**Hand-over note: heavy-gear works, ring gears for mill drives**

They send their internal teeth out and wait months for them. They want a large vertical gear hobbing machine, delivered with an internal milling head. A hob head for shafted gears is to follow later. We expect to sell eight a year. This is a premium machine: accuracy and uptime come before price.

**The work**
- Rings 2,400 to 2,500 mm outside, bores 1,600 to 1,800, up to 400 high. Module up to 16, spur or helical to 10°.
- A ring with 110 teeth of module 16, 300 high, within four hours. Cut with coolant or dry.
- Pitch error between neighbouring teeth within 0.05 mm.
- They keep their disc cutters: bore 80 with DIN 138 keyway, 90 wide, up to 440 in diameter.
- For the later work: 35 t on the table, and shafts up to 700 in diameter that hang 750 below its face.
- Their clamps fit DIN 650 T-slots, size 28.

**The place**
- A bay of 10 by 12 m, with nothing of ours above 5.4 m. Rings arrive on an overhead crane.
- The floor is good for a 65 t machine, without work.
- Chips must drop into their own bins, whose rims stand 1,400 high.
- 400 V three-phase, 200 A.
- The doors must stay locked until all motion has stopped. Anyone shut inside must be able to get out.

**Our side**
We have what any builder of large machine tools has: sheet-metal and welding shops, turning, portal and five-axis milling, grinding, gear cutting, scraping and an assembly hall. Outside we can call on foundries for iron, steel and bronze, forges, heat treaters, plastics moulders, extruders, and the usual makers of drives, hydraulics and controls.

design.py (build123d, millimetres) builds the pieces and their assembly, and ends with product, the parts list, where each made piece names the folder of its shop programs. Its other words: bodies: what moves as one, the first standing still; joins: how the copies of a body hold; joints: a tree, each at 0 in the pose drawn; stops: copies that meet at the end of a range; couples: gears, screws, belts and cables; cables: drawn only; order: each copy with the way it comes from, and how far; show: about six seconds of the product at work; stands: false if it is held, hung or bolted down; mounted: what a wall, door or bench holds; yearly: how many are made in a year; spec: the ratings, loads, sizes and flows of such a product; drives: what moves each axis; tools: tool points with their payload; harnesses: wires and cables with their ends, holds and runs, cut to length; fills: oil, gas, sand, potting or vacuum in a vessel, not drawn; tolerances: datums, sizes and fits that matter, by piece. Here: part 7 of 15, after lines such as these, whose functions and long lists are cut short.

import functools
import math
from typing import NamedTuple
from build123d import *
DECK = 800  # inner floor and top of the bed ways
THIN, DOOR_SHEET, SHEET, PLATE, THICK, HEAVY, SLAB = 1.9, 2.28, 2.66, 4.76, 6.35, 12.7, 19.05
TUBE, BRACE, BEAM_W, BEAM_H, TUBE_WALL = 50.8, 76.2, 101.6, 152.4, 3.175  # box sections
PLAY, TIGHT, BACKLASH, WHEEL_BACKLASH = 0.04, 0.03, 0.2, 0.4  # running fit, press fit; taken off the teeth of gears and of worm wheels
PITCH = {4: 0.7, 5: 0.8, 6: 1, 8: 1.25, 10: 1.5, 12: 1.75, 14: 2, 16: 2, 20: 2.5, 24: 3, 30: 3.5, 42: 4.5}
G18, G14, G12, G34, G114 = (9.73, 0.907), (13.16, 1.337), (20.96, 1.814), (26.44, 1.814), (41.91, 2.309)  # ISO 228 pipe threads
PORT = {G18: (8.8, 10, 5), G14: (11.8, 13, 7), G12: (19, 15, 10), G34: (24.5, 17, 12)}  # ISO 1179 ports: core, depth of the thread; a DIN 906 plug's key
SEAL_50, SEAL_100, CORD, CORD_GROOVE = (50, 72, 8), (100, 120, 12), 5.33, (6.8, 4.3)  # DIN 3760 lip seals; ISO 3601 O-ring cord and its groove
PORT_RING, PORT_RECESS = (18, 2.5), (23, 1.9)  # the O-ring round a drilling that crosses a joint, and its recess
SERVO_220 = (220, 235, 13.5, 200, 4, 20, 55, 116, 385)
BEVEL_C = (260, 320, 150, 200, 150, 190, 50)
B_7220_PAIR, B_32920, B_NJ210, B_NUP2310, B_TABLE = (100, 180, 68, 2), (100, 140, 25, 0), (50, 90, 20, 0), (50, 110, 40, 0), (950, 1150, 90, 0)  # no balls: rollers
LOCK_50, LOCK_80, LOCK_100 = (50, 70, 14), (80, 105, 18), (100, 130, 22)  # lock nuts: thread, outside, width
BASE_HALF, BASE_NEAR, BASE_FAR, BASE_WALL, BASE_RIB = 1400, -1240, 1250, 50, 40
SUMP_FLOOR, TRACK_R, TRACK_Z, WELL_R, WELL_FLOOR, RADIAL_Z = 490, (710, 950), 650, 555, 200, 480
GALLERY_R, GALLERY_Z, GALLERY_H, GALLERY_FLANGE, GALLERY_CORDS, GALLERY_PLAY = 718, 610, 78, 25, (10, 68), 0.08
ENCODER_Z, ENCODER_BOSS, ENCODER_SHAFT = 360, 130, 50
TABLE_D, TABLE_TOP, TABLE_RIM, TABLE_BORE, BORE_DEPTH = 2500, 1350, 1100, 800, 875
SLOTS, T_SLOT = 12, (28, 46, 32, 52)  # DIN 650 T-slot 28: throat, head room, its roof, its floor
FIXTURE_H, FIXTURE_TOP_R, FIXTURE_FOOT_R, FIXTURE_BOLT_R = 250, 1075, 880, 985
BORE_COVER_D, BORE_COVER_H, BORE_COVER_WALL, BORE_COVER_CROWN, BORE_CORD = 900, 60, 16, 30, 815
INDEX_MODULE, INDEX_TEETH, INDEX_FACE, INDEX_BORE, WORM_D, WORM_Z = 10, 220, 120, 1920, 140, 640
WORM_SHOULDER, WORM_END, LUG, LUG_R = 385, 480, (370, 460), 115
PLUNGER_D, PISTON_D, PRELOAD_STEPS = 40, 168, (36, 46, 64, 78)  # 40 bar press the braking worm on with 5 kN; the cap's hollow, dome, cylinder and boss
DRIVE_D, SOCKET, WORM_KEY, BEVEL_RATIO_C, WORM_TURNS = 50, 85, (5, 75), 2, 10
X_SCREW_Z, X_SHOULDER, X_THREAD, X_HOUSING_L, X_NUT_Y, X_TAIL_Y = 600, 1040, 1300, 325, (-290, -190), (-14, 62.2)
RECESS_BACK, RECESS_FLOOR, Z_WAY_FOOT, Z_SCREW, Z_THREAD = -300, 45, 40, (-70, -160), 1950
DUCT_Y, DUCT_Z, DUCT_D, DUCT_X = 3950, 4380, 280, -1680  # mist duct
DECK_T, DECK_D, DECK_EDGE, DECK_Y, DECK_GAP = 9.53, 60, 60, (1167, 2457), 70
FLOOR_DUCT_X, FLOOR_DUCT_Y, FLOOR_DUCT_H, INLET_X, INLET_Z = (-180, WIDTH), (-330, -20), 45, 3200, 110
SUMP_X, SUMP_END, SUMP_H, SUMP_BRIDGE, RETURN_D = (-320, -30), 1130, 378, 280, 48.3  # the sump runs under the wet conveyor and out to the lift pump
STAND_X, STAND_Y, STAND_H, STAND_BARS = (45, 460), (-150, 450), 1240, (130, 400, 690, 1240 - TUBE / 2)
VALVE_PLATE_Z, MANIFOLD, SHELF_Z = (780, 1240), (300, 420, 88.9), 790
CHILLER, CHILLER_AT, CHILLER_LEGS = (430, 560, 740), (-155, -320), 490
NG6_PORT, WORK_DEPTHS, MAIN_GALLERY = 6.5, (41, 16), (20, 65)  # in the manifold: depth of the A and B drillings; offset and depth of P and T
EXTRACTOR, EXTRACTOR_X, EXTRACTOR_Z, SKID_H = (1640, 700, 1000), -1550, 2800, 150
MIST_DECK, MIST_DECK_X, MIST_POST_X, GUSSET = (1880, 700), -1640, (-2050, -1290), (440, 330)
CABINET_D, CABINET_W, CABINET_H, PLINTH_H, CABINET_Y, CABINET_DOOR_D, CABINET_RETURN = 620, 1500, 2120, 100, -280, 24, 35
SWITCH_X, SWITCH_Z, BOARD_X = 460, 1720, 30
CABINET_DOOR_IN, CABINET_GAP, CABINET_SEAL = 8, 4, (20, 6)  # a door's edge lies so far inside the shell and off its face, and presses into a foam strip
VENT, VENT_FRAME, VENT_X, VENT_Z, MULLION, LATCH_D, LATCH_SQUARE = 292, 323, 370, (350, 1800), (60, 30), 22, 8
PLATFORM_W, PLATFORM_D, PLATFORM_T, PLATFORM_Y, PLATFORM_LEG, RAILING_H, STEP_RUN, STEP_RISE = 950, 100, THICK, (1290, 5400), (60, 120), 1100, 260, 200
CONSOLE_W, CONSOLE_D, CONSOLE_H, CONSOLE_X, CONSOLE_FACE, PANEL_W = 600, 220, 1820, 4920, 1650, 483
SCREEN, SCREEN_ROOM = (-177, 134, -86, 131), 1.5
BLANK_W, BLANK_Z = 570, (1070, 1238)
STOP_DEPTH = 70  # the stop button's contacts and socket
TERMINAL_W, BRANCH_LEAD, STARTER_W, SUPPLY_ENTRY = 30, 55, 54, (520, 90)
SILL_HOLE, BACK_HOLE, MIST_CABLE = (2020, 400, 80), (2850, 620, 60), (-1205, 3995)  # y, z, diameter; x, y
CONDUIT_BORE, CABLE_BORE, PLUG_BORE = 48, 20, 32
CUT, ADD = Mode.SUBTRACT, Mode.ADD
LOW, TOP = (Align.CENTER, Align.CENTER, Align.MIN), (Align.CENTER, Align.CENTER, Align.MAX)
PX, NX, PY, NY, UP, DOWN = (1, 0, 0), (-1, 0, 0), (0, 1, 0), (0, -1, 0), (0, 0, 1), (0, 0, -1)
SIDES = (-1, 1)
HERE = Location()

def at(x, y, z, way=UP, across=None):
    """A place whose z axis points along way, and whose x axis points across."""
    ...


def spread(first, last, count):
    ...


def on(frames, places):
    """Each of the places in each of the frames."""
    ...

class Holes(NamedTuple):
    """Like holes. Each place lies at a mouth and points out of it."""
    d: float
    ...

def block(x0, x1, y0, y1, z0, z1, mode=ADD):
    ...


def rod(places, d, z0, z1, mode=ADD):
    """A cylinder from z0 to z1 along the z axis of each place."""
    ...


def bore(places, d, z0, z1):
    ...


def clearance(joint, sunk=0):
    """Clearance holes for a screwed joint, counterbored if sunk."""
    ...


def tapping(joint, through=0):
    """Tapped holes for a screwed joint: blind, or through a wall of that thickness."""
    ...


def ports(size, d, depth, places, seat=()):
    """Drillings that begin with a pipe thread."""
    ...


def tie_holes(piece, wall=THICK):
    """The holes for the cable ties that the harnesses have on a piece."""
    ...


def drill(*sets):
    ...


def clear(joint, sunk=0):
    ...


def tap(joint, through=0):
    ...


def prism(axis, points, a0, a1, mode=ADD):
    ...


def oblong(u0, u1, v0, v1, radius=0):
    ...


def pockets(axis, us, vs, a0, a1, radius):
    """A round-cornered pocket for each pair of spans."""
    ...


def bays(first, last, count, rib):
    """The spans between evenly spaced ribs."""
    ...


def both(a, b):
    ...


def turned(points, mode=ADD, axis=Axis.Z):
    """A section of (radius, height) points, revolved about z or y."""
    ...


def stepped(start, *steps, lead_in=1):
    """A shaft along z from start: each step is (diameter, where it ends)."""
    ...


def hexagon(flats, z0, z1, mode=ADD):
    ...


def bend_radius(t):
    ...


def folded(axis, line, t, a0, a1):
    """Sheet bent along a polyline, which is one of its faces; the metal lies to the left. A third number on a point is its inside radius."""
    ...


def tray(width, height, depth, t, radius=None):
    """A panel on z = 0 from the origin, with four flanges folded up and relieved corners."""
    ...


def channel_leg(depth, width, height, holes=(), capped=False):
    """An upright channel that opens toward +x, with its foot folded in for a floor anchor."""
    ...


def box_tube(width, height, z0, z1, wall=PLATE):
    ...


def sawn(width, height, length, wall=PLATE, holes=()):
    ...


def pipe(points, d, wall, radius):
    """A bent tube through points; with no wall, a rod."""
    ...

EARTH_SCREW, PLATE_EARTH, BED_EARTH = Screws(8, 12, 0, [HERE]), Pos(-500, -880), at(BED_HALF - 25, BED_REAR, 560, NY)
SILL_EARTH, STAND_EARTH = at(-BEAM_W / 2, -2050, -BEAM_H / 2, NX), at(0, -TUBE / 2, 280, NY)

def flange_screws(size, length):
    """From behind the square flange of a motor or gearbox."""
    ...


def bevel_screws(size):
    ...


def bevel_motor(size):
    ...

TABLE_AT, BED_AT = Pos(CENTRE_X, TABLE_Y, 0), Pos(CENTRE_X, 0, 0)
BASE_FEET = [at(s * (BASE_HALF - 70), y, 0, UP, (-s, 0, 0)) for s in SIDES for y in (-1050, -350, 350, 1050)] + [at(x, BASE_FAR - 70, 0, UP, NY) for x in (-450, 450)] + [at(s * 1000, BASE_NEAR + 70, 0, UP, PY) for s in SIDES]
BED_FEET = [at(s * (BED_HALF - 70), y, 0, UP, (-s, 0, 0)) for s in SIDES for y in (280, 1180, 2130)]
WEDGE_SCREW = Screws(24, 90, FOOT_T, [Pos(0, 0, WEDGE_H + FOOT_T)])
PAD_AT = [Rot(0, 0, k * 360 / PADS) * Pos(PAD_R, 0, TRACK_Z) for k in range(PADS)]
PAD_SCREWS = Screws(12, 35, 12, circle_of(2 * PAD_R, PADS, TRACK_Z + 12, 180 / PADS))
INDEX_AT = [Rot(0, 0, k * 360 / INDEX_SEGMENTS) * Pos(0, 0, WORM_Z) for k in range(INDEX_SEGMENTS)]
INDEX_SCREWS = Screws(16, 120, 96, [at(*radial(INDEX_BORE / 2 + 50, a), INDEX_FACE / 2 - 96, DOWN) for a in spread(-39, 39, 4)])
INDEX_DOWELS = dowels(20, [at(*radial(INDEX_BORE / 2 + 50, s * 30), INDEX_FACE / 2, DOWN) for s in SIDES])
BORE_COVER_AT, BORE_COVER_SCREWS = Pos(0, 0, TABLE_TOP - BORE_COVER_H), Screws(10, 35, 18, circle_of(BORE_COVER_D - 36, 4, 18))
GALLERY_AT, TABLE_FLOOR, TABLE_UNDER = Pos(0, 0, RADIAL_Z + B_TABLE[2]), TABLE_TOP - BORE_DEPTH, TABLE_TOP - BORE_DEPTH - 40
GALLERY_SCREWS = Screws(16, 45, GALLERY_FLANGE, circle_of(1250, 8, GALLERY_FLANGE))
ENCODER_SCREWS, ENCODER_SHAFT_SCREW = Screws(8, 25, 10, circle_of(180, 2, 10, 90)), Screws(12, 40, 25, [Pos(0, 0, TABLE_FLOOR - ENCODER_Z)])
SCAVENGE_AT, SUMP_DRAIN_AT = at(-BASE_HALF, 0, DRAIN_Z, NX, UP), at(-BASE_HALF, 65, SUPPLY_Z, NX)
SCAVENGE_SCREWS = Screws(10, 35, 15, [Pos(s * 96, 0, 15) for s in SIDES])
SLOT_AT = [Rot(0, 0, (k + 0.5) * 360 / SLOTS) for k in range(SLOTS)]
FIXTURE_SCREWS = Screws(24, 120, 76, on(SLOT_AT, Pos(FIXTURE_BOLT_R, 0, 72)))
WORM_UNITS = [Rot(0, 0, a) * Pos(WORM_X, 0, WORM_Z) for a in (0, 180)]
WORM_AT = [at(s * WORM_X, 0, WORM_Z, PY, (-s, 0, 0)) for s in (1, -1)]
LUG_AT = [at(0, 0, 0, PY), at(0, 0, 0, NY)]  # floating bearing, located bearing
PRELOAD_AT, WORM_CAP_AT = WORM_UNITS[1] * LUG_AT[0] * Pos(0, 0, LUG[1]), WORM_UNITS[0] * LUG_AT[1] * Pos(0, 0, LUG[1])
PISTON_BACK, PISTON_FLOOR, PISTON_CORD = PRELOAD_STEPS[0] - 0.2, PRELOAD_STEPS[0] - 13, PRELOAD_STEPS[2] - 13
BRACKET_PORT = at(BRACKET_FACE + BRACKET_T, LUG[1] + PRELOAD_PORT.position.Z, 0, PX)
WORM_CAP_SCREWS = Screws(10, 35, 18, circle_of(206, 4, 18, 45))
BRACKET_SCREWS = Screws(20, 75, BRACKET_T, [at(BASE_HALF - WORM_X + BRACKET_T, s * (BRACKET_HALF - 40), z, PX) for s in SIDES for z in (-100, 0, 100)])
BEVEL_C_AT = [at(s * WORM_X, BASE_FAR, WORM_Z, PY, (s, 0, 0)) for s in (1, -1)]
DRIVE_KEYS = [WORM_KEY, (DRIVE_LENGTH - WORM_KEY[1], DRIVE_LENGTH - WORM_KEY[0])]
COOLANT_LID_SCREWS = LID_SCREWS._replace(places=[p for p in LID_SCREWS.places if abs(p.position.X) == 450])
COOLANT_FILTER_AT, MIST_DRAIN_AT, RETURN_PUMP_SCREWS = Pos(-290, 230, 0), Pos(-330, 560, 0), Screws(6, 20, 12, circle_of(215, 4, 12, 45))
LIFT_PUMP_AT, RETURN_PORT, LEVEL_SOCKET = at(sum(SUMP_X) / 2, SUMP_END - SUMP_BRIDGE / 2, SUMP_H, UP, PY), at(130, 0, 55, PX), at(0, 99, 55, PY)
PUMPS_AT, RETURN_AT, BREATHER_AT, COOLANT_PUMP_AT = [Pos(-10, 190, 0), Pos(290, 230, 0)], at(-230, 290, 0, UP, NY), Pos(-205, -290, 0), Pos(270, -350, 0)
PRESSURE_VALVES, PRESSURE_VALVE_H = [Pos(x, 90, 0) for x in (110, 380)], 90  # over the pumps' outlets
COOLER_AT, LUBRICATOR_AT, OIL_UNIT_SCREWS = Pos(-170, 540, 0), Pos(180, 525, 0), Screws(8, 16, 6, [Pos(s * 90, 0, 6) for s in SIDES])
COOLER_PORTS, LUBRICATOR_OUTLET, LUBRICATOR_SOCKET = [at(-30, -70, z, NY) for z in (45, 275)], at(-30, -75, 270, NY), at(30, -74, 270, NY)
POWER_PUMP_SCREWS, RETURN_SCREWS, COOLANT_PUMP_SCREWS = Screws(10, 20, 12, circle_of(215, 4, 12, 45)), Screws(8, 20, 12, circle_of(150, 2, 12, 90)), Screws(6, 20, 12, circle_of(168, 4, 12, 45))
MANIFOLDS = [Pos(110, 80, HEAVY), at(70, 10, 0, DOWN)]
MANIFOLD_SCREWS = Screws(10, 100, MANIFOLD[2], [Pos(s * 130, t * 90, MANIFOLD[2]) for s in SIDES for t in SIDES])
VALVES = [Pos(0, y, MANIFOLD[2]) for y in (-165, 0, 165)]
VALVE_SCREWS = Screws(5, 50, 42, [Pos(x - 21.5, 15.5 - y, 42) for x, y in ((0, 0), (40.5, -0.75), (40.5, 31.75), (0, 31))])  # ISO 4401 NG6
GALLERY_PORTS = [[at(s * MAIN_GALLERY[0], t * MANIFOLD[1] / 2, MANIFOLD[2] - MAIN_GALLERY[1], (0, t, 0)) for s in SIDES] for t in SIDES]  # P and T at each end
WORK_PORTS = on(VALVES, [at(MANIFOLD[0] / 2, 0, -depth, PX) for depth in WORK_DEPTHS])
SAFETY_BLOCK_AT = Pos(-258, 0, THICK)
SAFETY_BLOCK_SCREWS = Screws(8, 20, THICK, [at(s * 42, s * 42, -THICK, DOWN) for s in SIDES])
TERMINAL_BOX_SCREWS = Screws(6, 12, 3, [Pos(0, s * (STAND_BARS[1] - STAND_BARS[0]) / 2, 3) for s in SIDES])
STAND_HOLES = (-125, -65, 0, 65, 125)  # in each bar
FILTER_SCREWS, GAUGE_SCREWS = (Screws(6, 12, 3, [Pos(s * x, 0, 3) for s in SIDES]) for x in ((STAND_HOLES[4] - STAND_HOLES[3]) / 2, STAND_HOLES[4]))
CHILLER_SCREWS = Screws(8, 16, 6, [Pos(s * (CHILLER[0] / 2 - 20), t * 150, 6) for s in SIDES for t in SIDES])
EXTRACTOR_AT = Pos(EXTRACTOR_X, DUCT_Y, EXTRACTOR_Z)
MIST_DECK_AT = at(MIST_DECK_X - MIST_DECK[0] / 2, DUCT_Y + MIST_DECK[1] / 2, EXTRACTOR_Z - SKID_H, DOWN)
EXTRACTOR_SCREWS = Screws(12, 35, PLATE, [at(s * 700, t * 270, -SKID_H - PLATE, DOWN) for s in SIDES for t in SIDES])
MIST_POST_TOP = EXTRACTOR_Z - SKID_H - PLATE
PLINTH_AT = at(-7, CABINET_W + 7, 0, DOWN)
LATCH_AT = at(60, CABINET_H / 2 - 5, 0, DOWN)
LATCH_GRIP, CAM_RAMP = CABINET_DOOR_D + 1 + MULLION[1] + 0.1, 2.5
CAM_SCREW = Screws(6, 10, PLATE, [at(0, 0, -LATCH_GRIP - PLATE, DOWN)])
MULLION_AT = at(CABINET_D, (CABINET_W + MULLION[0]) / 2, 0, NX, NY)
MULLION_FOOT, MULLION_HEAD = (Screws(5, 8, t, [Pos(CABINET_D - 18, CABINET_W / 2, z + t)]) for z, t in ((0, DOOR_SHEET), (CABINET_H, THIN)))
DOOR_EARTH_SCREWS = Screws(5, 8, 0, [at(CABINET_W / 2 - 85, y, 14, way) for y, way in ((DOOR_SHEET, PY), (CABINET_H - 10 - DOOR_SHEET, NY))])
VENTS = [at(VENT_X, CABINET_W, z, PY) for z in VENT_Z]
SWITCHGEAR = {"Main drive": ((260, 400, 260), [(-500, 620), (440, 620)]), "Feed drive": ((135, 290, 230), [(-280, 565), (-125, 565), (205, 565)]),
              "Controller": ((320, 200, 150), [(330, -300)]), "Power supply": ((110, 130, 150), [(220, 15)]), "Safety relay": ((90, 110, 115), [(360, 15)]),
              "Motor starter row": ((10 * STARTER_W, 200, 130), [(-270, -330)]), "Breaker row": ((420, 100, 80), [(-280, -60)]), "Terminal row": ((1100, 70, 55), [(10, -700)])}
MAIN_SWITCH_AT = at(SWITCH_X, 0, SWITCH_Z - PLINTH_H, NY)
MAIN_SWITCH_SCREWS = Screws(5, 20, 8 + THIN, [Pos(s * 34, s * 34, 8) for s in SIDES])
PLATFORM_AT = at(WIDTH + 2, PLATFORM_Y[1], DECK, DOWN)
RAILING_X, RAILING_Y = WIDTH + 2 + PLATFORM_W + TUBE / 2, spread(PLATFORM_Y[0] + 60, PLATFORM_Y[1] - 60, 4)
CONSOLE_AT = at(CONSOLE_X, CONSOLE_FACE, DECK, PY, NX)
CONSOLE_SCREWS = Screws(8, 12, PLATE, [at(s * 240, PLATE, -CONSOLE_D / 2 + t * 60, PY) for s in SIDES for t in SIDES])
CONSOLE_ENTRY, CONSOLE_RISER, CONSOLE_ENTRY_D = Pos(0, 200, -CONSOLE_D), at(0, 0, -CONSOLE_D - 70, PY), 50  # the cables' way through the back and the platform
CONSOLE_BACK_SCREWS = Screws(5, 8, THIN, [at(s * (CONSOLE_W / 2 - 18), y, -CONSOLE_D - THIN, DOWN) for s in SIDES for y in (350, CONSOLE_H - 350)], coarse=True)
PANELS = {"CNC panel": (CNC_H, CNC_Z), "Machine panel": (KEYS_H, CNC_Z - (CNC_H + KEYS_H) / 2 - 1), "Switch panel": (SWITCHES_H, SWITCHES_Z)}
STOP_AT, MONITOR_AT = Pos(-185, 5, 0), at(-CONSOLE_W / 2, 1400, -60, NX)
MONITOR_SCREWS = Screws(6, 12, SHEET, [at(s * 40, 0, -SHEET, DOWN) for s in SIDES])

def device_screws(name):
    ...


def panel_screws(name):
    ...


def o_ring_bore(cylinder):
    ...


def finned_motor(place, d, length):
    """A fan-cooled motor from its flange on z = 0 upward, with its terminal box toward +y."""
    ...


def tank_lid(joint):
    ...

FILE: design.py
def make_coolant_tank_lid():
    with BuildPart() as lid:
        tank_lid(COOLANT_LID_SCREWS)
        for place, d in ((COOLANT_PUMP_AT, 140), (COOLANT_FILTER_AT, 52), (MIST_DRAIN_AT, 25)):
            bore(place, d, -THICK, 0)
        tap(RETURN_PUMP_SCREWS.on(COOLANT_FILTER_AT), THICK)
        tap(COOLANT_PUMP_SCREWS.on(COOLANT_PUMP_AT), THICK)
        tap(CHILLER_SCREWS.on(Pos(*CHILLER_AT, 0)), THICK)
        drill(tie_holes("Coolant tank lid"))
    return lid.part


def make_hydraulic_pump():
    with BuildPart() as pump:
        finned_motor(HERE, 196, 380)
        stepped(-380, (70, -310), (28, -240), (110, -130), (180, 0))
        clear(POWER_PUMP_SCREWS)
    return pump.part


def make_coolant_pump():
    with BuildPart() as pump:
        finned_motor(HERE, 152, 330)
        stepped(-350, (136, -290), (70, 0))
        rod(at(0, 0, 36, PX), 56, 0, 110)
        clear(COOLANT_PUMP_SCREWS)
    return pump.part


def make_return_pump():
    """Its impeller hangs just over the sump's floor, and its float switch stops the coolant if the sump fills."""
    with BuildPart() as pump:
        stepped(35 - SUMP_H, (150, 95 - SUMP_H), (90, 0), (240, RETURN_PUMP_SCREWS.grip), (170, 100))
        bore(HERE, 80, 35 - SUMP_H, 65 - SUMP_H)  # inlet
        rod(Pos(-70, 0), 10, 120 - SUMP_H, 0)
        rod(Pos(-70, 0), 36, 135 - SUMP_H, 175 - SUMP_H)  # float
        finned_motor(Pos(0, 0, 100), 152, 260)
        rod(RETURN_PORT, 56, -130, 0)
        rod(LEVEL_SOCKET, 12, -20, 0)
        clear(RETURN_PUMP_SCREWS)
    return pump.part

def make_coolant_filter():
    with BuildPart() as housing:
        stepped(-250, (RETURN_D, 0), (240, RETURN_PUMP_SCREWS.grip), (170, 340), (190, 360))
        rod(RETURN_PORT, 56, -130, 0)
        clear(RETURN_PUMP_SCREWS)
    return housing.part


def make_return_filter():
    with BuildPart() as head:
        stepped(-260, (100, 0), (175, RETURN_SCREWS.grip), (120, 95), (60, 115))
        rod(at(0, 0, 50, PX), 50, 0, 80)
        clear(RETURN_SCREWS)
    return head.part


def make_pressure_valve():
    """It stands in the lid over a pump's riser, and spills straight back into the tank."""
    with BuildPart() as valve:
        stepped(-14, (G34[0], 0), (56, PRESSURE_VALVE_H - 15), (24, PRESSURE_VALVE_H))
        rod(at(0, 0, 40, NY), 30, 0, 70)  # cartridge
        rod(at(0, 0, 40, NY), 12, 70, 90)
    return valve.part


def make_oil_cooler():
    with BuildPart() as cooler:
        block(-105, 105, -30, 30, 0, OIL_UNIT_SCREWS.grip)
        prism("Y", oblong(-60, 60, 2, 315, 20), -45, 45)
        for ports_at in (COOLER_PORTS, on(Rot(0, 0, 180), COOLER_PORTS)):  # oil; the works' cooling water
            rod(ports_at, 34, -25, 0)
            bore(ports_at, 20, -20, 0)
        clear(OIL_UNIT_SCREWS)
    return cooler.part


def make_way_lubricator():
    with BuildPart() as unit:
        block(-105, 105, -30, 30, 0, OIL_UNIT_SCREWS.grip)
        prism("Z", oblong(-70, 70, -60, 60, 12), 0, 230)  # reservoir
        prism("Z", oblong(-55, 55, -60, 10, 6), 230, 310)  # pump
        rod(Pos(0, 35), 36, 230, 250)  # filler
        rod([LUBRICATOR_OUTLET, LUBRICATOR_SOCKET], 12, -16, 0)
        clear(OIL_UNIT_SCREWS)
    return unit.part


def make_breather():
    with BuildPart() as cap:
        turned([(0, -14), (G34[0] / 2, -14), (G34[0] / 2, 0), (30, 0), (30, 25), (58, 25, 6), (58, 95, 22), (0, 95)])
    return cap.part


def make_fill_valve():
    with BuildPart() as valve:
        stepped(-14, (G34[0], 0), (50, 15), (27, 150), (46, 225), (34, 280))
        block(-50, 0, -6, 6, 182, 194)
        block(-54, -48, -9, 9, 182, 290)
        bore(HERE, 18, -14, 270)
    return valve.part


def make_pressure_filter():
    axis = at(0, 0, 50, NY)
    with BuildPart() as unit:
        block(-45, 45, -70, 15, 0, FILTER_SCREWS.grip)
        block(-45, 45, -70, -15, 0, 95)
        rod(axis, 76, 70, 235)
        rod(axis, 30, -25, 250)  # clogging switch and drain
        clear(FILTER_SCREWS)
    return unit.part


def make_gauge_block():
    with BuildPart() as unit:
        for x0, x1 in both(STAND_HOLES[4] - 15, STAND_HOLES[4] + 15):
            block(x0, x1, -300, 15, 0, GAUGE_SCREWS.grip)
        block(-160, 160, -330, -270, 0, 50)
        for x in spread(-90, 90, 3):
            rod(at(x, -270, 25, PY), 14, 0, 80)
            rod(Pos(x, -165), 68, 10, 42)
            bore(Pos(x, -165), 60, 39, 42)
            rod(at(x, -330, 25, NY), 34, 0, 90)  # pressure switch
        clear(GAUGE_SCREWS)
    return unit.part


def make_eye_bolt():
    with BuildPart() as eye:  # DIN 580 M16
        stepped(-27, (16, 0), (35, 13))
        with Locations(at(0, 0, 33, PY)):
            Torus(24.5, 7)
    return eye.part


def make_stand_post():
    return sawn(TUBE, TUBE, STAND_H, TUBE_WALL, [tie_holes("Stand post"), tapping(EARTH_SCREW.on(STAND_EARTH), TUBE_WALL)])


def make_stand_bar():
    length = STAND_X[1] - STAND_X[0] - TUBE
    with BuildPart() as bar:
        box_tube(TUBE, TUBE, 0, length)
        bore([at(0, 0, length / 2 + x, NX) for x in STAND_HOLES], TERMINAL_BOX_SCREWS.d, 0, TUBE)
    return bar.part


def make_lifting_lug():
    with BuildPart() as lug:
        prism("Y", [(-55, 0), (55, 0), (45, 110, 40), (-45, 110, 40)], -HEAVY / 2, HEAVY / 2)
        bore(at(0, 0, 65, PY), 36, -HEAVY, HEAVY)
    return lug.part


def make_valve_plate():
    with BuildPart() as plate:
        Box(STAND_Y[1] - STAND_Y[0] + 30, VALVE_PLATE_Z[1] - VALVE_PLATE_Z[0], HEAVY, align=LOW)
        tap(MANIFOLD_SCREWS.on(MANIFOLDS), HEAVY)
    return plate.part


def valve_manifold_holes():
    """ISO 4401 NG6 faces. P and T slant down to two galleries that run from end to end; A and B come out at one side."""
    offset, depth = MAIN_GALLERY
    slanted = Holes(NG6_PORT, round(math.hypot(offset, depth)) + 2, on(VALVES, [at(0, s * 10.4, 0, (-s * offset, 0, depth), PY) * Pos(0, 0, 2) for s in SIDES]))
    galleries = [ports(G12, 16, MANIFOLD[1] / 2, end) for end in GALLERY_PORTS]
    work = [holes for k, (x, deep) in enumerate(zip((-8.8, 8.7), WORK_DEPTHS)) for holes in (Holes(NG6_PORT, deep + 7, on(VALVES, Pos(x, 0))), ports(G14, 8, MANIFOLD[0] / 2 - x + 7, WORK_PORTS[k::2]))]
    return [*galleries, slanted, *work, clearance(MANIFOLD_SCREWS), tapping(VALVE_SCREWS.on(VALVES))]


def make_valve_manifold():
    with BuildPart() as manifold:
        Box(*MANIFOLD, align=LOW)
        drill(*valve_manifold_holes())
    return manifold.part


def make_directional_valve():
    with BuildPart() as valve:
        block(-35, 35, -23, 23, 0, VALVE_SCREWS.grip)
        rod(at(0, 0, 25, PX), 45, -105, -35)
        rod(at(0, 0, 25, PX), 45, 35, 105)
        for x0, x1 in both(45, 75):
            block(x0, x1, -15, 15, 40, 85)
        clear(VALVE_SCREWS)
    return valve.part


def make_accumulator_shelf():
    with BuildPart() as shelf:
        folded("X", [(-110, 45), (-110, 0), (110, 0), (110, 45)], THICK, -360, 0)
        bore(SAFETY_BLOCK_AT, 60, -THICK, 0)
        pockets("Z", [(-48, -12)], [(0, 76)], 0, THICK, 15)  # for the manifold's hoses
        clear(SAFETY_BLOCK_SCREWS.on(SAFETY_BLOCK_AT))
    return shelf.part


def make_safety_block():
    with BuildPart() as valve:
        block(-55, 55, -55, 55, 0, 190)
        rod(at(0, 0, 130, NY), 20, 0, 75)
        rod(at(0, 0, 130, NY), 63, 75, 103)  # gauge
        rod(at(0, 0, 60, NX), 34, 0, 115)  # relief valve
        for z in (0, 170):
            bore(HERE, G34[0], z, z + 20)
        tap(SAFETY_BLOCK_SCREWS)
    return valve.part


def make_accumulator():
    with BuildPart() as vessel:
        turned([(0, -16), (G34[0] / 2, -16), (G34[0] / 2, 0), (22, 0), (22, 35), (78, 35, 50), (78, 270, 55), (16, 270), (16, 295), (0, 295)])
    return vessel.part


def make_terminal_box():
    with BuildPart() as box:
        prism("Z", oblong(-115, 115, -115, 115, 6), 0, 100)
        prism("Z", oblong(-118, 118, -118, 118, 8), 100, 115)
        block(-15, 15, -147, 147, 0, TERMINAL_BOX_SCREWS.grip)
        clear(TERMINAL_BOX_SCREWS)
    return box.part


def make_chiller():
    width, length, height = CHILLER
    top = CHILLER_LEGS + height
    with BuildPart() as chiller:
        prism("Z", oblong(-width / 2, width / 2, -length / 2, length / 2, 10), CHILLER_LEGS, top)
        for x0, x1 in both(width / 2 - 40, width / 2):
            block(x0, x1, -length / 2, length / 2, 0, CHILLER_SCREWS.grip)
            for y0, y1 in both(length / 2 - 50, length / 2 - 10):
                block(x0, x1, y0, y1, 0, CHILLER_LEGS)
        turned([(0, top), (200, top), (185, top + 40), (70, top + 50), (70, top + 80), (0, top + 80)])  # fan
        pockets("X", [(-220, 220)], bays(CHILLER_LEGS + 200, top - 60, 12, 20), -width / 2, 8 - width / 2, 4)  # condenser louvres
        clear(CHILLER_SCREWS)
    return chiller.part


# ---------------------------------------------------------------- Mist extractor
def make_mist_extractor():
    length, width, height = EXTRACTOR
    with BuildPart() as box:
        prism("X", oblong(-width / 2, width / 2, 0, height, 8), -length / 2, length / 2)
        prism("X", oblong(40 - width / 2, width / 2 - 40, 40, height - 40, 10), -length / 2 - 25, 0)  # filter door
        rod([at(-length / 2, 70 - width / 2, z, NX) for z in (200, height - 200)], 60, 0, 90)  # its star knobs
        rod(at(30 - length / 2, -width / 2, 200, NY), 110, -20, 45)  # pressure gauge
        for x in (-700, -100, 300, 700):
            block(x - 40, x + 40, 20 - width / 2, width / 2 - 20, -SKID_H, 0)
        rod(Pos(DUCT_X - EXTRACTOR_X, 0, height), DUCT_D - 2, 0, 60)
        bore(Pos(DUCT_X - EXTRACTOR_X, 0, height), DUCT_D - 8, -100, 60)
        tap(EXTRACTOR_SCREWS)
    return box.part


def make_mist_duct():
    with BuildPart() as duct:
        pipe([(DUCT_X, 0, EXTRACTOR_Z + EXTRACTOR[2]), (DUCT_X, 0, DUCT_Z), (30, 0, DUCT_Z)], DUCT_D, 1, DUCT_D)
        for place in [Pos(DUCT_X, 0, DUCT_Z - DUCT_D - 30), *[at(x, 0, DUCT_Z, PX) for x in spread(DUCT_X + DUCT_D + 20, -120, 4)]]:  # beads
            rod(place, DUCT_D + 8, 0, 10)
            bore(place, DUCT_D - 2, 0, 10)
    return duct.part


def make_extractor_deck():
    with BuildPart() as deck:
        tray(*MIST_DECK, DECK_D, PLATE)
        clear(EXTRACTOR_SCREWS.on(EXTRACTOR_AT).seen_from(MIST_DECK_AT))
        bore(MIST_DECK_AT.inverse() * Pos(*MIST_CABLE, MIST_POST_TOP), CABLE_BORE - 4, 0, PLATE)
    return deck.part


def make_extractor_post():
    return sawn(BEAM_H, BEAM_H, MIST_POST_TOP - SLAB, holes=[tie_holes("Extractor post")])


def make_extractor_foot():
    with BuildPart() as foot:
        prism("Z", oblong(-180, 180, -250, 250, 15), 0, SLAB)
        bore([Pos(s * 140, t * 210) for s in SIDES for t in SIDES], 22, 0, SLAB)  # floor anchors
    return foot.part


def make_extractor_gusset():
    with BuildPart() as gusset:
        prism("Y", [(0, 0), (GUSSET[0], 0), (GUSSET[0], -50), (20, -GUSSET[1] - 50), (0, -GUSSET[1] - 50)], -HEAVY / 2, HEAVY / 2)
    return gusset.part


# ---------------------------------------------------------------- Cabinet, platform, console
def make_cabinet_shell():
    with BuildPart() as shell:
        folded("Z", [(CABINET_D, CABINET_W - CABINET_RETURN), (CABINET_D, CABINET_W), (0, CABINET_W), (0, 0), (CABINET_D, 0), (CABINET_D, CABINET_RETURN)], THIN, 0, CABINET_H)
        bore(MAIN_SWITCH_AT, 22.5, -THIN, 0)
        with Locations(*VENTS):
            Box(VENT, VENT, THIN, align=TOP, mode=CUT)
        clear(MAIN_SWITCH_SCREWS.on(MAIN_SWITCH_AT))
        drill(tie_holes("Cabinet shell"))
    return shell.part


def make_cabinet_top():
    with BuildPart() as top:
        prism("Z", oblong(0, CABINET_D, 0, CABINET_W, 4), 0, THIN)
        clear(MULLION_HEAD.seen_from(Pos(0, 0, CABINET_H)))
    return top.part


def make_cabinet_plinth():
    with BuildPart() as plinth:
        tray(CABINET_D + 14, CABINET_W + 14, PLINTH_H, SHEET)
        pockets("Z", [(30, 230)], [(30, 570), (640, CABINET_W - 40)], 0, SHEET, 10)  # cable entries
        bore(PLINTH_AT.inverse() * Pos(*SUPPLY_ENTRY), 80, -SHEET, 0)
        pockets("X", [(CABINET_W - 250, CABINET_W - 2)], [(PLINTH_H - FLOOR_DUCT_H, PLINTH_H + 20)], 0, SHEET, 5)  # to the floor duct
        pockets("Y", [(50, 260)], [(15, PLINTH_H - 15)], 0, SHEET, 15)  # to the platform
        tap(MULLION_FOOT.seen_from(PLINTH_AT), SHEET)
    return plinth.part


def make_cabinet_door():
    with BuildPart() as leaf:
        tray(CABINET_W / 2 - 2 - CABINET_DOOR_IN, CABINET_H - 10, CABINET_DOOR_D + 1 - CABINET_GAP, DOOR_SHEET)
        bore(LATCH_AT, LATCH_D, -DOOR_SHEET, 0)
        tap(DOOR_EARTH_SCREWS, DOOR_SHEET)
    return leaf.part


def make_hinge_pin_half():
    with BuildPart() as half:
        stepped(-40, (15, 0), (8, 30), lead_in=0.5)
        block(-75, 0, -8, 8, -40, -5)
    return half.part


def make_hinge_socket_half():
    with BuildPart() as half:
        rod(HERE, 15, 0, 40)
        block(-26, 0, -8 - CABINET_DOOR_IN, 8 + CABINET_DOOR_IN, 5, 40)
        bore(HERE, 8.1, 0, 31)
    return half.part


def make_cabinet_mullion():
    with BuildPart() as mullion:
        tray(MULLION[0], CABINET_H, MULLION[1], DOOR_SHEET)
        clear(MULLION_FOOT.seen_from(MULLION_AT))
        tap(MULLION_HEAD.seen_from(MULLION_AT), DOOR_SHEET)
    return mullion.part


def make_cabinet_rail():
    """Closes the door frame at top and bottom, between the shell's return and the mullion."""
    with BuildPart() as rail:
        block(-THIN, 0, 0, (CABINET_W - MULLION[0]) / 2 - CABINET_RETURN, 0, CABINET_RETURN)
    return rail.part


def make_cabinet_seal():
    wide, thick = CABINET_SEAL
    with BuildPart() as seal:
        block(0, thick, 5, CABINET_W - 5, 0, CABINET_H)
        pockets("X", bays(5 + wide, CABINET_W - 5 - wide, 2, wide), [(wide, CABINET_H - wide)], 0, thick, 0)
    return seal.part


def make_cabinet_latch():
    with BuildPart() as latch:
        stepped(5 - LATCH_GRIP, (LATCH_D + TIGHT, 0), (30, 6))
        bore(HERE, 14.1, -LATCH_GRIP, 6)
    return latch.part


def make_latch_knob():
    half = LATCH_SQUARE / 2
    with BuildPart() as knob:
        stepped(-LATCH_GRIP, (20, 5 - LATCH_GRIP - PLAY), (14, 6 + PLAY), (24, 12))
        block(-5, 5, -35, 35, 8, 30)
        rod(HERE, 20, 8, 32)  # lock cylinder
        block(-1, 1, -4, 4, 14, 32, CUT)
        block(-half, half, -half, half, 0.3 - LATCH_GRIP - PLATE, 0)
        bore(CAM_SCREW.places, CAM_SCREW.d, -CAM_SCREW.length - 3, 0)
    return knob.part


def cam_outline(more=0):
    return oblong(-45 - more, 12 + more, -12 - more, 12 + more, 10 + more)


def make_latch_cam():
    half = LATCH_SQUARE / 2 + 0.1
    with BuildPart() as cam:  # it turns behind the mullion, and its ramp draws the door onto the seal
        prism("Z", cam_outline(), -LATCH_GRIP - PLATE, -LATCH_GRIP)
        chamfer(cam.edges().group_by(Axis.Z)[-1], CAM_RAMP)
        block(-half, half, -half, half, -LATCH_GRIP - PLATE, 0, CUT)
    return cam.part


def make_cabinet_fan():
    half = VENT / 2 - 0.3
    with BuildPart() as vent:
        Box(2 * half, 2 * half, 35, align=TOP)
        prism("Z", oblong(-VENT_FRAME / 2, VENT_FRAME / 2, -VENT_FRAME / 2, VENT_FRAME / 2, 8), 0, 14)
        pockets("Z", [(-135, 135)], bays(-135, 135, 12, 6), -35, 14, 2)  # louvres
        for s in SIDES:  # snap hooks
            prism("Y", [(s * half, -THIN - 0.05), (s * (half + 0.9), -THIN - 0.05), (s * half, -12)], -40, 40)
        turned(oblong(120, 135, -130, -35))
        rod(HERE, 90, -120, -35)
    return vent.part


def make_mounting_plate():
    half, drop = CABINET_W / 2 - 60, THIN - BOARD_X
    with BuildPart() as plate:
        folded("Y", [(half, drop), (half, 0), (-half, 0), (-half, drop)], SHEET, 70 - CABINET_H / 2, CABINET_H / 2 - 70)
        for name, (_, spots) in SWITCHGEAR.items():
            tap(device_screws(name).on([Pos(*spot) for spot in spots]), SHEET)
        drill(tie_holes("Mounting plate"))
        tap(EARTH_SCREW.on(PLATE_EARTH), SHEET)
    return plate.part


def make_device(name, module=0):
    width, height, depth = SWITCHGEAR[name][0]
    with BuildPart() as device:
        Box(width, height, depth, align=LOW)
        Box(width, height + 40, 3, align=LOW)
        with Locations((0, 0, depth)):
            with GridLocations(module or 12, 1, round(width / module) - 1 if module else int(width / 12) - 3, 1):  # partings of a row, or vents
                Box(2 if module else 5, height if module else height / 3, 8, mode=CUT)
        clear(device_screws(name))
    return device.part


def make_main_switch_handle():
    with BuildPart() as handle:
        prism("Z", oblong(-45, 45, -45, 45, 6), 0, 8)
        rod(HERE, 66, 8, 22)
        block(-9, 9, -38, 38, 22, 48)
        rod(HERE, 10, -THIN - 10, 0)
        clear(MAIN_SWITCH_SCREWS)
    return handle.part


def make_main_switch_body():
    with BuildPart() as switch:
        block(-55, 55, -70, 70, -THIN - 95, -THIN)
        bore(HERE, 10, -THIN - 10, 0)
        tap(MAIN_SWITCH_SCREWS)
    return switch.part


def make_platform():
    with BuildPart() as deck:
        tray(PLATFORM_W, PLATFORM_Y[1] - PLATFORM_Y[0], PLATFORM_D, PLATFORM_T)
        tap(CONSOLE_SCREWS.on(CONSOLE_AT).seen_from(PLATFORM_AT), PLATFORM_T)
        bore(PLATFORM_AT.inverse() * CONSOLE_AT * CONSOLE_RISER, CONSOLE_ENTRY_D, -PLATFORM_T, 0)
    return deck.part


def make_platform_leg():
    return channel_leg((0, PLATFORM_LEG[0]), PLATFORM_LEG[1], DECK - PLATFORM_T - bend_radius(PLATFORM_T), [tie_holes("Platform leg")])  # lap-welded inside the platform's flange


def make_railing_post():
    return sawn(TUBE, TUBE, RAILING_H + PLATFORM_D, TUBE_WALL)  # lap-welded on the platform's flange


def make_railing_bar():
    return sawn(TUBE, TUBE / 2, RAILING_Y[-1] - RAILING_Y[0] + TUBE, THIN)


def make_stair():
    corners = [(k * STEP_RUN + run, DECK - (k + 1) * STEP_RISE) for k in range(3) for run in (0, STEP_RUN)]
    with BuildPart() as stair:
        folded("X", [(3 * STEP_RUN, 0), *corners[::-1], (0, DECK - 15)], PLATFORM_T, 0, PLATFORM_W - 100)
    return stair.part


def make_console_shell():
    half = CONSOLE_W / 2
    with BuildPart() as shell:
        folded("Y", [(half - 32, -CONSOLE_D), (half, -CONSOLE_D), (half, 0), (-half, 0), (-half, -CONSOLE_D), (32 - half, -CONSOLE_D)], SHEET, PLATE, CONSOLE_H)
        for name, (height, z) in PANELS.items():
            pockets("Z", [(17 - PANEL_W / 2, PANEL_W / 2 - 17)], [(z + 9 - height / 2, z - 9 + height / 2)], -SHEET, 0, 2)
            tap(panel_screws(name).on(Pos(0, z, 0)), SHEET)
        tap(CONSOLE_BACK_SCREWS, SHEET)
        clear(MONITOR_SCREWS.on(MONITOR_AT))
        drill(tie_holes("Console shell"))
        bore(MONITOR_AT, CABLE_BORE, -SHEET, 0)
    return shell.part


def make_console_end():
    with BuildPart() as end:
        prism("Y", oblong(-CONSOLE_W / 2, CONSOLE_W / 2, -CONSOLE_D, 0, 5), 0, PLATE)
        clear(CONSOLE_SCREWS)
    return end.part


def make_console_blank():
    with BuildPart() as blank:
        prism("Z", oblong(-BLANK_W / 2, BLANK_W / 2, *BLANK_Z, 3), 0, THIN)
    return blank.part


def make_console_back():
    with BuildPart() as back:
        block(4 - CONSOLE_W / 2, CONSOLE_W / 2 - 4, 10, CONSOLE_H - 5, -CONSOLE_D - THIN, -CONSOLE_D)
        bore(CONSOLE_ENTRY, CONSOLE_ENTRY_D, -THIN, 0)
        clear(CONSOLE_BACK_SCREWS)
    return back.part


def panel_front(name):
    height = PANELS[name][0]
    Box(PANEL_W, height, 8, align=LOW)
    Box(PANEL_W - 38, height - 22, 60, align=TOP)
    clear(panel_screws(name), 5)


def key_field(x, y, columns, rows, across, down, size=14):
    with Locations((x, y, 8)):
        with GridLocations(across, down, columns, rows):
            Box(size, size, 2, align=LOW)


def make_cnc_panel():
    with BuildPart() as panel:
        panel_front("CNC panel")
        block(*SCREEN, 3, 8, CUT)
        for field in ((-199, 17, 1, 8, 1, 25), (156, 17, 1, 8, 1, 25), (-22, -125, 8, 2, 39, 20), (203, 100, 4, 6, 16, 17), (195, 2, 3, 5, 16, 17), (195, -76, 3, 3, 16, 17)):
            key_field(*field)
    return panel.part


def make_cnc_screen():
    with BuildPart() as glass:
        block(*[edge + s * SCREEN_ROOM for edge, s in zip(SCREEN, (1, -1, 1, -1))], 3, 5)
    return glass.part


def make_machine_panel():
    with BuildPart() as panel:
        panel_front("Machine panel")
        for x in (-97, -25, 47):
            key_field(x, 14, 3, 5, 20, 21)
        rod([Pos(x, 28) for x in (110, 180)], 42, 8, 26)  # overrides
        key_field(145, -38, 4, 1, 28, 1, 17)
        key_field(-107, -52, 4, 1, 20, 1)
        rod(Pos(210, -52), 20, 8, 16)  # key switch
        bore(STOP_AT, 22.3, 0, 8)
        bore(STOP_AT, 56, -60, 4)
    return panel.part


def make_switch_panel():
    with BuildPart() as panel:
        panel_front("Switch panel")
        rod([Pos(x, y) for x in spread(-190, 190, 8) for y in (-35, 30)], 29, 8, 20)
    return panel.part


def make_emergency_stop():
    with BuildPart() as button:
        turned([(0, -STOP_DEPTH), (11, -STOP_DEPTH), (11, 9), (15, 9), (15, 20), (10, 20), (10, 30), (20, 30), (20, 46, 8), (0, 46)])
    return button.part


def make_stop_button_collar():
    with BuildPart() as collar:
        turned(oblong(11.15, 30, 8, 9))
    return collar.part


def make_stop_button_nut():
    with BuildPart() as nut:
        hexagon(27, -2, 4)
        bore(HERE, 22, -2, 4)
    return nut.part


def make_monitor():
    with BuildPart() as monitor:
        block(-55, 55, -20, 20, 0, 25)
        block(-20, 20, -15, 15, 0, 330)
        block(-170, 170, -60, -15, 50, 590)
        block(-150, 158, -60, -58, 62, 578, CUT)
        tap(MONITOR_SCREWS)
    return monitor.part


# ---------------------------------------------------------------- Parts list
ENTRIES, PLACES, SCREW_SIZES, CARRIED_BY = {}, {}, {}, {}
# A stock part is one piece, wherever it is fitted: the further sets of its copies
ALSO_FITTED_AS = {"Bed dowel": ["Index wheel dowel", "Head dowel", "Gear case dowel", "Encoder pin"], "Drive shaft seal": ["Input shaft seal"], "Sight glass": ["Level glass"],
                  "Sump drain plug": ["Tank drain plug"], "Oil distributor": ["Way oil distributor"], "Distributor screw": ["Way oil screw", "Scale screw"],
                  "Boom screw": ["Gallery screw", "Keep ring screw", "B motor screw"], "Axis buffer": ["Door buffer"], "Worm key": ["C gearbox key", "Z screw key", "Input key"],
                  "Worm cap screw": ["Scavenge pump screw", "Bore cover screw", "X nut screw", "Z nut screw", "Swivel flange screw"], "Lock nut": ["X tail nut"],
                  "Spindle cap screw": ["Encoder screw", "A gearbox screw", "A motor screw", "Head pump screw", "Probe foot screw", "Door rail screw"],
                  "Chain arm screw": ["Reader bracket screw", "Return filter screw", "Safety block screw", "Swivel cover screw"],
                  "Window screw": ["Probe screw", "Reader screw", "Head box screw", "Coolant pump screw", "Return pump screw", "Coolant filter screw"],
                  "Bulkhead screw": ["Wiper screw", "Swivel encoder screw"], "Terminal box screw": ["Guard lock screw", "Drag chain screw", "Lamp screw", "Stand screw", "Monitor screw"],
                  "Device screw": ["Stop station screw", "Mullion screw", "Door earth screw", "Console back screw", "Port screw"], "Tier screw": ["Cam screw"],
                  "Corner screw": ["Earth screw", "Roof screw", "Junction box screw", "Console screw"], "Port O-ring": ["Nozzle O-ring"], "Preload O-ring": ["Clamp inner O-ring"],
                  "Motor plate screw": ["Balance accumulator screw", "Thrust cap screw", "X gearbox screw", "X motor screw", "Pad screw", "Door buffer screw", "Extractor screw"], "Drum bearing screw": ["Axis buffer screw"],
                  "Release plug": ["Gear case drain plug"], "Belt guard screw": ["Setting screw", "Screw cover screw", "Way guard screw", "Handle screw", "Chiller screw", "Oil unit screw"],
                  "Carriage screw": ["Rail bracket screw", "Take-up housing screw", "Conveyor motor screw", "Hydraulic pump screw"], "Keep plate screw": ["Hold-down screw", "Rod screw"],
                  "C gearbox screw": ["C motor screw", "Z gearbox screw", "Z motor screw", "Counterbalance screw", "Encoder shaft screw"], "Bed way screw": ["Column way screw", "Swivel wheel screw"],
                  "Gear case screw": ["X bracket screw", "Worm bracket screw", "X housing screw", "X tail screw", "Z bracket screw"], "Seam nut": ["Duct foot nut", "Duct top nut"],
                  "Lid screw": ["Coolant lid screw", "Seam bolt", "Duct foot bolt", "Duct top bolt", "Cleaning cover screw"]}
S235, C45, ALLOY, CASE_STEEL = "mild steel S235", "steel C45", "alloy steel 42CrMo4", "case-hardening steel 16MnCr5"
IRON, DUCTILE, BRONZE, LINER = "cast iron GJL-300", "ductile iron GJS-600", "bronze CuSn12", "PTFE slideway liner"
WORM_STEEL = "nitriding steel 31CrMoV9"  # the worms' flanks are milled and nitrided, not case-hardened and ground
WHITE, CREAM, PALE, BLUE, GREY, DARK, BLACK = "#d9dcdf paint", "#dddcd3 paint", "#b4bccb paint", "#1c4c9c paint", "#9aa1ab paint", "#3b3e42 paint", "black paint"


def listed(name, entry, places, body):
    """Enters a set of copies. They are shared out evenly if several bodies are named."""
    ENTRIES[name], PLACES[name], CARRIED_BY[name] = entry, on(HERE, places), body if isinstance(body, list) else [body]


def piece_of(name):
    return next((piece for piece, others in ALSO_FITTED_AS.items() if name in others), name)


def places_of(piece):
    """Each copy's set and place."""
    return [(name, place) for name in (piece, *ALSO_FITTED_AS.get(piece, ())) for place in PLACES[name]]


def place_of(copy):
    name, _, number = copy.rpartition("-")
    return places_of(name)[int(number) - 1][1]


def every(name, share=(0, 1)):
    """The copies of a set, or the k-th of n even shares of them."""
    if name not in PLACES:
        return [name]
    piece, count = piece_of(name), len(PLACES[name]) // share[1]
    return [f"{piece}-{k + 1}" for k, (own, _) in enumerate(places_of(piece)) if own == name][share[0] * count:][:count]


def made(name, material, finish, places, body="frame", **more):
    listed(name, {"folder": name.lower().replace(" ", "_"), "material": material, "finish": finish, **more}, places, body)


def bought(name, sold_as, material, finish, kg, places, body="frame", **more):
    listed(name, {"bought": sold_as, "material": material, "finish": finish, "grams": round(kg * 1000), **more}, places, body)


def screws(name, joint, body="frame", standard="ISO4762"):
    SCREW_SIZES[name] = (standard, joint.d, joint.length)
    listed(name, {"bought": f"{standard} M{joint.d}x{joint.length}"}, joint.places, body)


def nuts(name, joint, body="frame"):
    SCREW_SIZES[name] = ("ISO4032", joint.d, joint.length - joint.grip)
    listed(name, {"bought": f"ISO4032 M{joint.d}"}, on(joint.places, at(0, 0, -joint.grip, DOWN)), body)


def bearing(name, sold_as, size, places, outer_body, inner_body):
    kg = math.pi / 4 * (size[1] ** 2 - size[0] ** 2) * size[2] * 5.6e-6
    for ring, body, share in (("outer", outer_body, 0.3), ("inner", inner_body, 0.7)):
        bought(f"{name} {ring} ring", "{}, {} x {} x {}".format(sold_as, *size), "bearing steel", "bright steel", share * kg, places, body)


def thread(size, z0, z1, male=True, place=HERE):
    d, pitch = size if isinstance(size, tuple) else (size, PITCH[size])
    start, end = ([round(v, 3) for v in (place * Pos(0, 0, z)).position] for z in (z0, z1))
    return {"male": male, "d": d, "pitch": pitch, "from": start, "to": end}


def tapped(joint):
    """The threads that a screwed joint needs in a bought unit."""
    return [thread(joint.d, -joint.grip, -joint.length - math.ceil(2 * PITCH[joint.d]), False, place) for place in joint.places]


def pins(name, holes, body="frame"):
    listed(name, {"bought": f"ISO2338 {holes.d}x{3 * holes.d}"}, on(holes.places, Pos(0, 0, -1.5 * holes.d)), body)


def plugs(name, size, sold_as, places, body="frame"):
    bought(name, f"screw plug DIN 906 {sold_as}", "steel", "zinc steel", 2.7e-6 * size[0] ** 3, places, body, threads=[thread(size, 0, 3 - PORT[size][1])])


def lip_seals(name, size, places, body="frame"):
    bought(name, "rotary shaft seal {} x {} x {}, type A, nbr".format(*size), "rubber", "black rubber", 1.7e-6 * (size[1] ** 2 - size[0] ** 2) * size[2], places, body)


def o_rings(name, cylinder, places):
    listed(name, {"bought": f"ORING {o_ring_bore(cylinder)}x{CORD}"}, places, "frame")


def port_rings(name, mouths, body="frame"):
    listed(name, {"bought": "ORING {}x{}".format(*PORT_RING)}, on(mouths, Pos(0, 0, PORT_RING[1] / 2 - PORT_RECESS[1])), body)


def copies(name, piece):
    return [place * piece for _, place in places_of(name)]

# Table
WORMS = ["driving worm", "braking worm"]
ENCODER_NAME = "absolute angle encoder 140 with stator coupling, 2 arc seconds, 5 V, IP67"
BEVEL_C_NAME, SERVO_220_NAME = "spiral bevel gearbox 200, ratio 2, clamp hubs 55 in, keyed hollow shaft 50 out, 900 N m", "AC servo motor 220 flange, 15 kW, 1500 rpm, encoder"
C_MOTOR_AT = TABLE_AT * BEVEL_C_AT[0] * bevel_motor(BEVEL_C)
bought("Levelling wedge", "levelling wedge 250 x 160 x 72, 8000 kg, tapped M24", "cast iron", GREY, 15.8, on(TABLE_AT, BASE_FEET) + on(BED_AT, BED_FEET), threads=tapped(WEDGE_SCREW))
screws("Wedge screw", WEDGE_SCREW.on(PLACES["Levelling wedge"]), standard="ISO4017")
made("Table base", IRON, CREAM, TABLE_AT)
made("Hydrostatic ring", BRONZE, "bronze", TABLE_AT)
screws("Pad screw", PAD_SCREWS.on(TABLE_AT))
port_rings("Port O-ring", on(TABLE_AT, on(PAD_AT, Rot(180, 0, 0))))
bearing("Table bearing", "precision cylindrical roller bearing NJ18/950, P5, radial clearance 0.14", B_TABLE, TABLE_AT * Pos(0, 0, RADIAL_Z), "frame", "table")
made("Gallery ring", DUCTILE, "steel", TABLE_AT * GALLERY_AT)
o_rings("Gallery O-ring", 2 * TRACK_R[0], on(PLACES["Gallery ring"], [Pos(0, 0, z) for z in GALLERY_CORDS]))

screws("Gallery screw", GALLERY_SCREWS.on(PLACES["Gallery ring"]))
bought("Angle encoder case", ENCODER_NAME, "aluminium and steel", GREY, 2.8, TABLE_AT * Pos(0, 0, ENCODER_Z))
bought("Angle encoder shaft", ENCODER_NAME, "steel", "steel", 1, PLACES["Angle encoder case"], "table", threads=tapped(ENCODER_SHAFT_SCREW))
screws("Encoder screw", ENCODER_SCREWS.on(PLACES["Angle encoder case"]))
screws("Encoder shaft screw", ENCODER_SHAFT_SCREW.on(PLACES["Angle encoder case"]), "table")
bought("Scavenge pump", "flanged gear pump unit 25 L/min with motor 0.37 kW, 400 V", "aluminium and steel", "#6d7382 paint", 13, TABLE_AT * SCAVENGE_AT)
screws("Scavenge pump screw", SCAVENGE_SCREWS.on(PLACES["Scavenge pump"]))
plugs("Sump drain plug", G12, "G1/2", TABLE_AT * SUMP_DRAIN_AT)
made("Table", IRON, "steel", TABLE_AT, "table")
made("Bore cover", IRON, "steel", TABLE_AT * BORE_COVER_AT, "table")
listed("Bore cover O-ring", {"bought": f"ORING {BORE_CORD}x{CORD}"}, TABLE_AT * BORE_COVER_AT * Pos(0, 0, CORD_GROOVE[1] - CORD / 2), "table")
screws("Bore cover screw", BORE_COVER_SCREWS.on(PLACES["Bore cover"]), "table")
made("Index wheel", BRONZE, "bronze", on(TABLE_AT, INDEX_AT), "table")
screws("Index wheel screw", INDEX_SCREWS.on(PLACES["Index wheel"]), "table")
pins("Index wheel dowel", INDEX_DOWELS.on(PLACES["Index wheel"]), "table")
made("Fixture ring", "cast steel", "steel", TABLE_AT * Pos(0, 0, TABLE_TOP), "table")
bought("T nut", "T-slot nut DIN 508 M24 x 28", "steel", "blackened steel", 0.3, on(PLACES["Fixture ring"], on(SLOT_AT, Pos(FIXTURE_BOLT_R, 0, 0))), "table", threads=[thread(24, 18 - T_SLOT[2], -18 - T_SLOT[2], False)])
screws("Fixture screw", FIXTURE_SCREWS.on(PLACES["Fixture ring"]), "table")
made("Worm bracket", IRON, CREAM, on(TABLE_AT, WORM_UNITS))
screws("Worm bracket screw", BRACKET_SCREWS.on(PLACES["Worm bracket"]))
bought("Worm bracket seal", "O-ring 864 x 5.33, nbr", "rubber", "black rubber", 0.075, PLACES["Worm bracket"])
bought("Sight glass", "oil sight glass G1/2", "aluminium and glass", "aluminium", 0.015, PLACES["Worm bracket"][0] * BRACKET_PORT, threads=[thread(G12, 0, -10)])
made("Table worm", WORM_STEEL, "bright steel", on(TABLE_AT, WORM_AT), WORMS, threads=[thread((100, 2), s * WORM_END, s * (WORM_SHOULDER + B_7220_PAIR[2])) for s in SIDES])
LUGS = on(PLACES["Worm bracket"], LUG_AT)
bearing("Worm bearing", "angular contact bearing pair 7220 DB", B_7220_PAIR, on(LUGS, Pos(0, 0, WORM_SHOULDER)), "frame", WORMS)
bought("Worm lock nut", "precision lock nut M100 x 2, 130 x 22", "steel", "blackened steel", 0.9, on(LUGS, Pos(0, 0, WORM_SHOULDER + B_7220_PAIR[2])), WORMS, threads=[thread((100, 2), 0, LOCK_100[2], False)])
made("Worm cap", C45, "blackened steel", TABLE_AT * WORM_CAP_AT)
made("Preload cap", C45, "blackened steel", TABLE_AT * PRELOAD_AT)
made("Preload piston", DUCTILE, "steel", PLACES["Preload cap"])
o_rings("Preload O-ring", PLUNGER_D, on(PLACES["Preload cap"], Pos(0, 0, PISTON_CORD)))
screws("Worm cap screw", WORM_CAP_SCREWS.on(PLACES["Worm cap"] + PLACES["Preload cap"]))
made("Worm drive shaft", C45, "steel", on(PLACES["Table worm"], Pos(0, 0, WORM_END - SOCKET + 5)), WORMS)
bought("Worm key", "parallel key DIN 6885 A 14 x 9 x 70", "steel", "steel", 0.07, on(PLACES["Worm drive shaft"], Pos(0, 0, WORM_KEY[0])), WORMS)
listed("C gearbox key", ENTRIES["Worm key"], on(PLACES["Worm drive shaft"], Pos(0, 0, DRIVE_KEYS[1][0])), WORMS)
lip_seals("Drive shaft seal", SEAL_50, on(on(TABLE_AT, BEVEL_C_AT), at(0, 0, -7, DOWN)))
bought("C gearbox case", BEVEL_C_NAME, "cast iron", GREY, 68, on(TABLE_AT, BEVEL_C_AT), threads=tapped(flange_screws(SERVO_220, 40).on(bevel_motor(BEVEL_C))))
bought("C gearbox output", BEVEL_C_NAME, "steel", "steel", 2.3, on(PLACES["C gearbox case"], Rot(0, 0, 180)), WORMS)
bought("C gearbox input", BEVEL_C_NAME, "steel", "steel", 4.8, PLACES["C gearbox case"], "cross shaft")
screws("C gearbox screw", bevel_screws(BEVEL_C).on(PLACES["C gearbox case"]))
made("Cross shaft", C45, "steel", TABLE_AT * at(0, BASE_FAR + BEVEL_C[4], WORM_Z, PX), "cross shaft")
bought("C motor case", SERVO_220_NAME, "aluminium and steel", BLACK, 59.2, C_MOTOR_AT)
bought("C motor shaft", SERVO_220_NAME, C45, "steel", 8.8, C_MOTOR_AT, "cross shaft")
screws("C motor screw", flange_screws(SERVO_220, 40).on(C_MOTOR_AT))

# Bed and X axis
SERVO_180_NAME = "AC servo motor 180 flange, 4.4 kW, 1500 rpm, encoder"
X_SCREW_NAME, Z_SCREW_NAME = (f"heavy ball screw and nut 63 x 10, ground, thread {length}, 76 kN" for length in (X_THREAD, Z_THREAD))
PLANETARY_180_NAME, PLANETARY_115_NAME = "planetary servo gearbox 180, ratio 5, clamp hub 35, 1050 N m", "planetary servo gearbox 115, ratio 20, clamp hub 24, 290 N m"
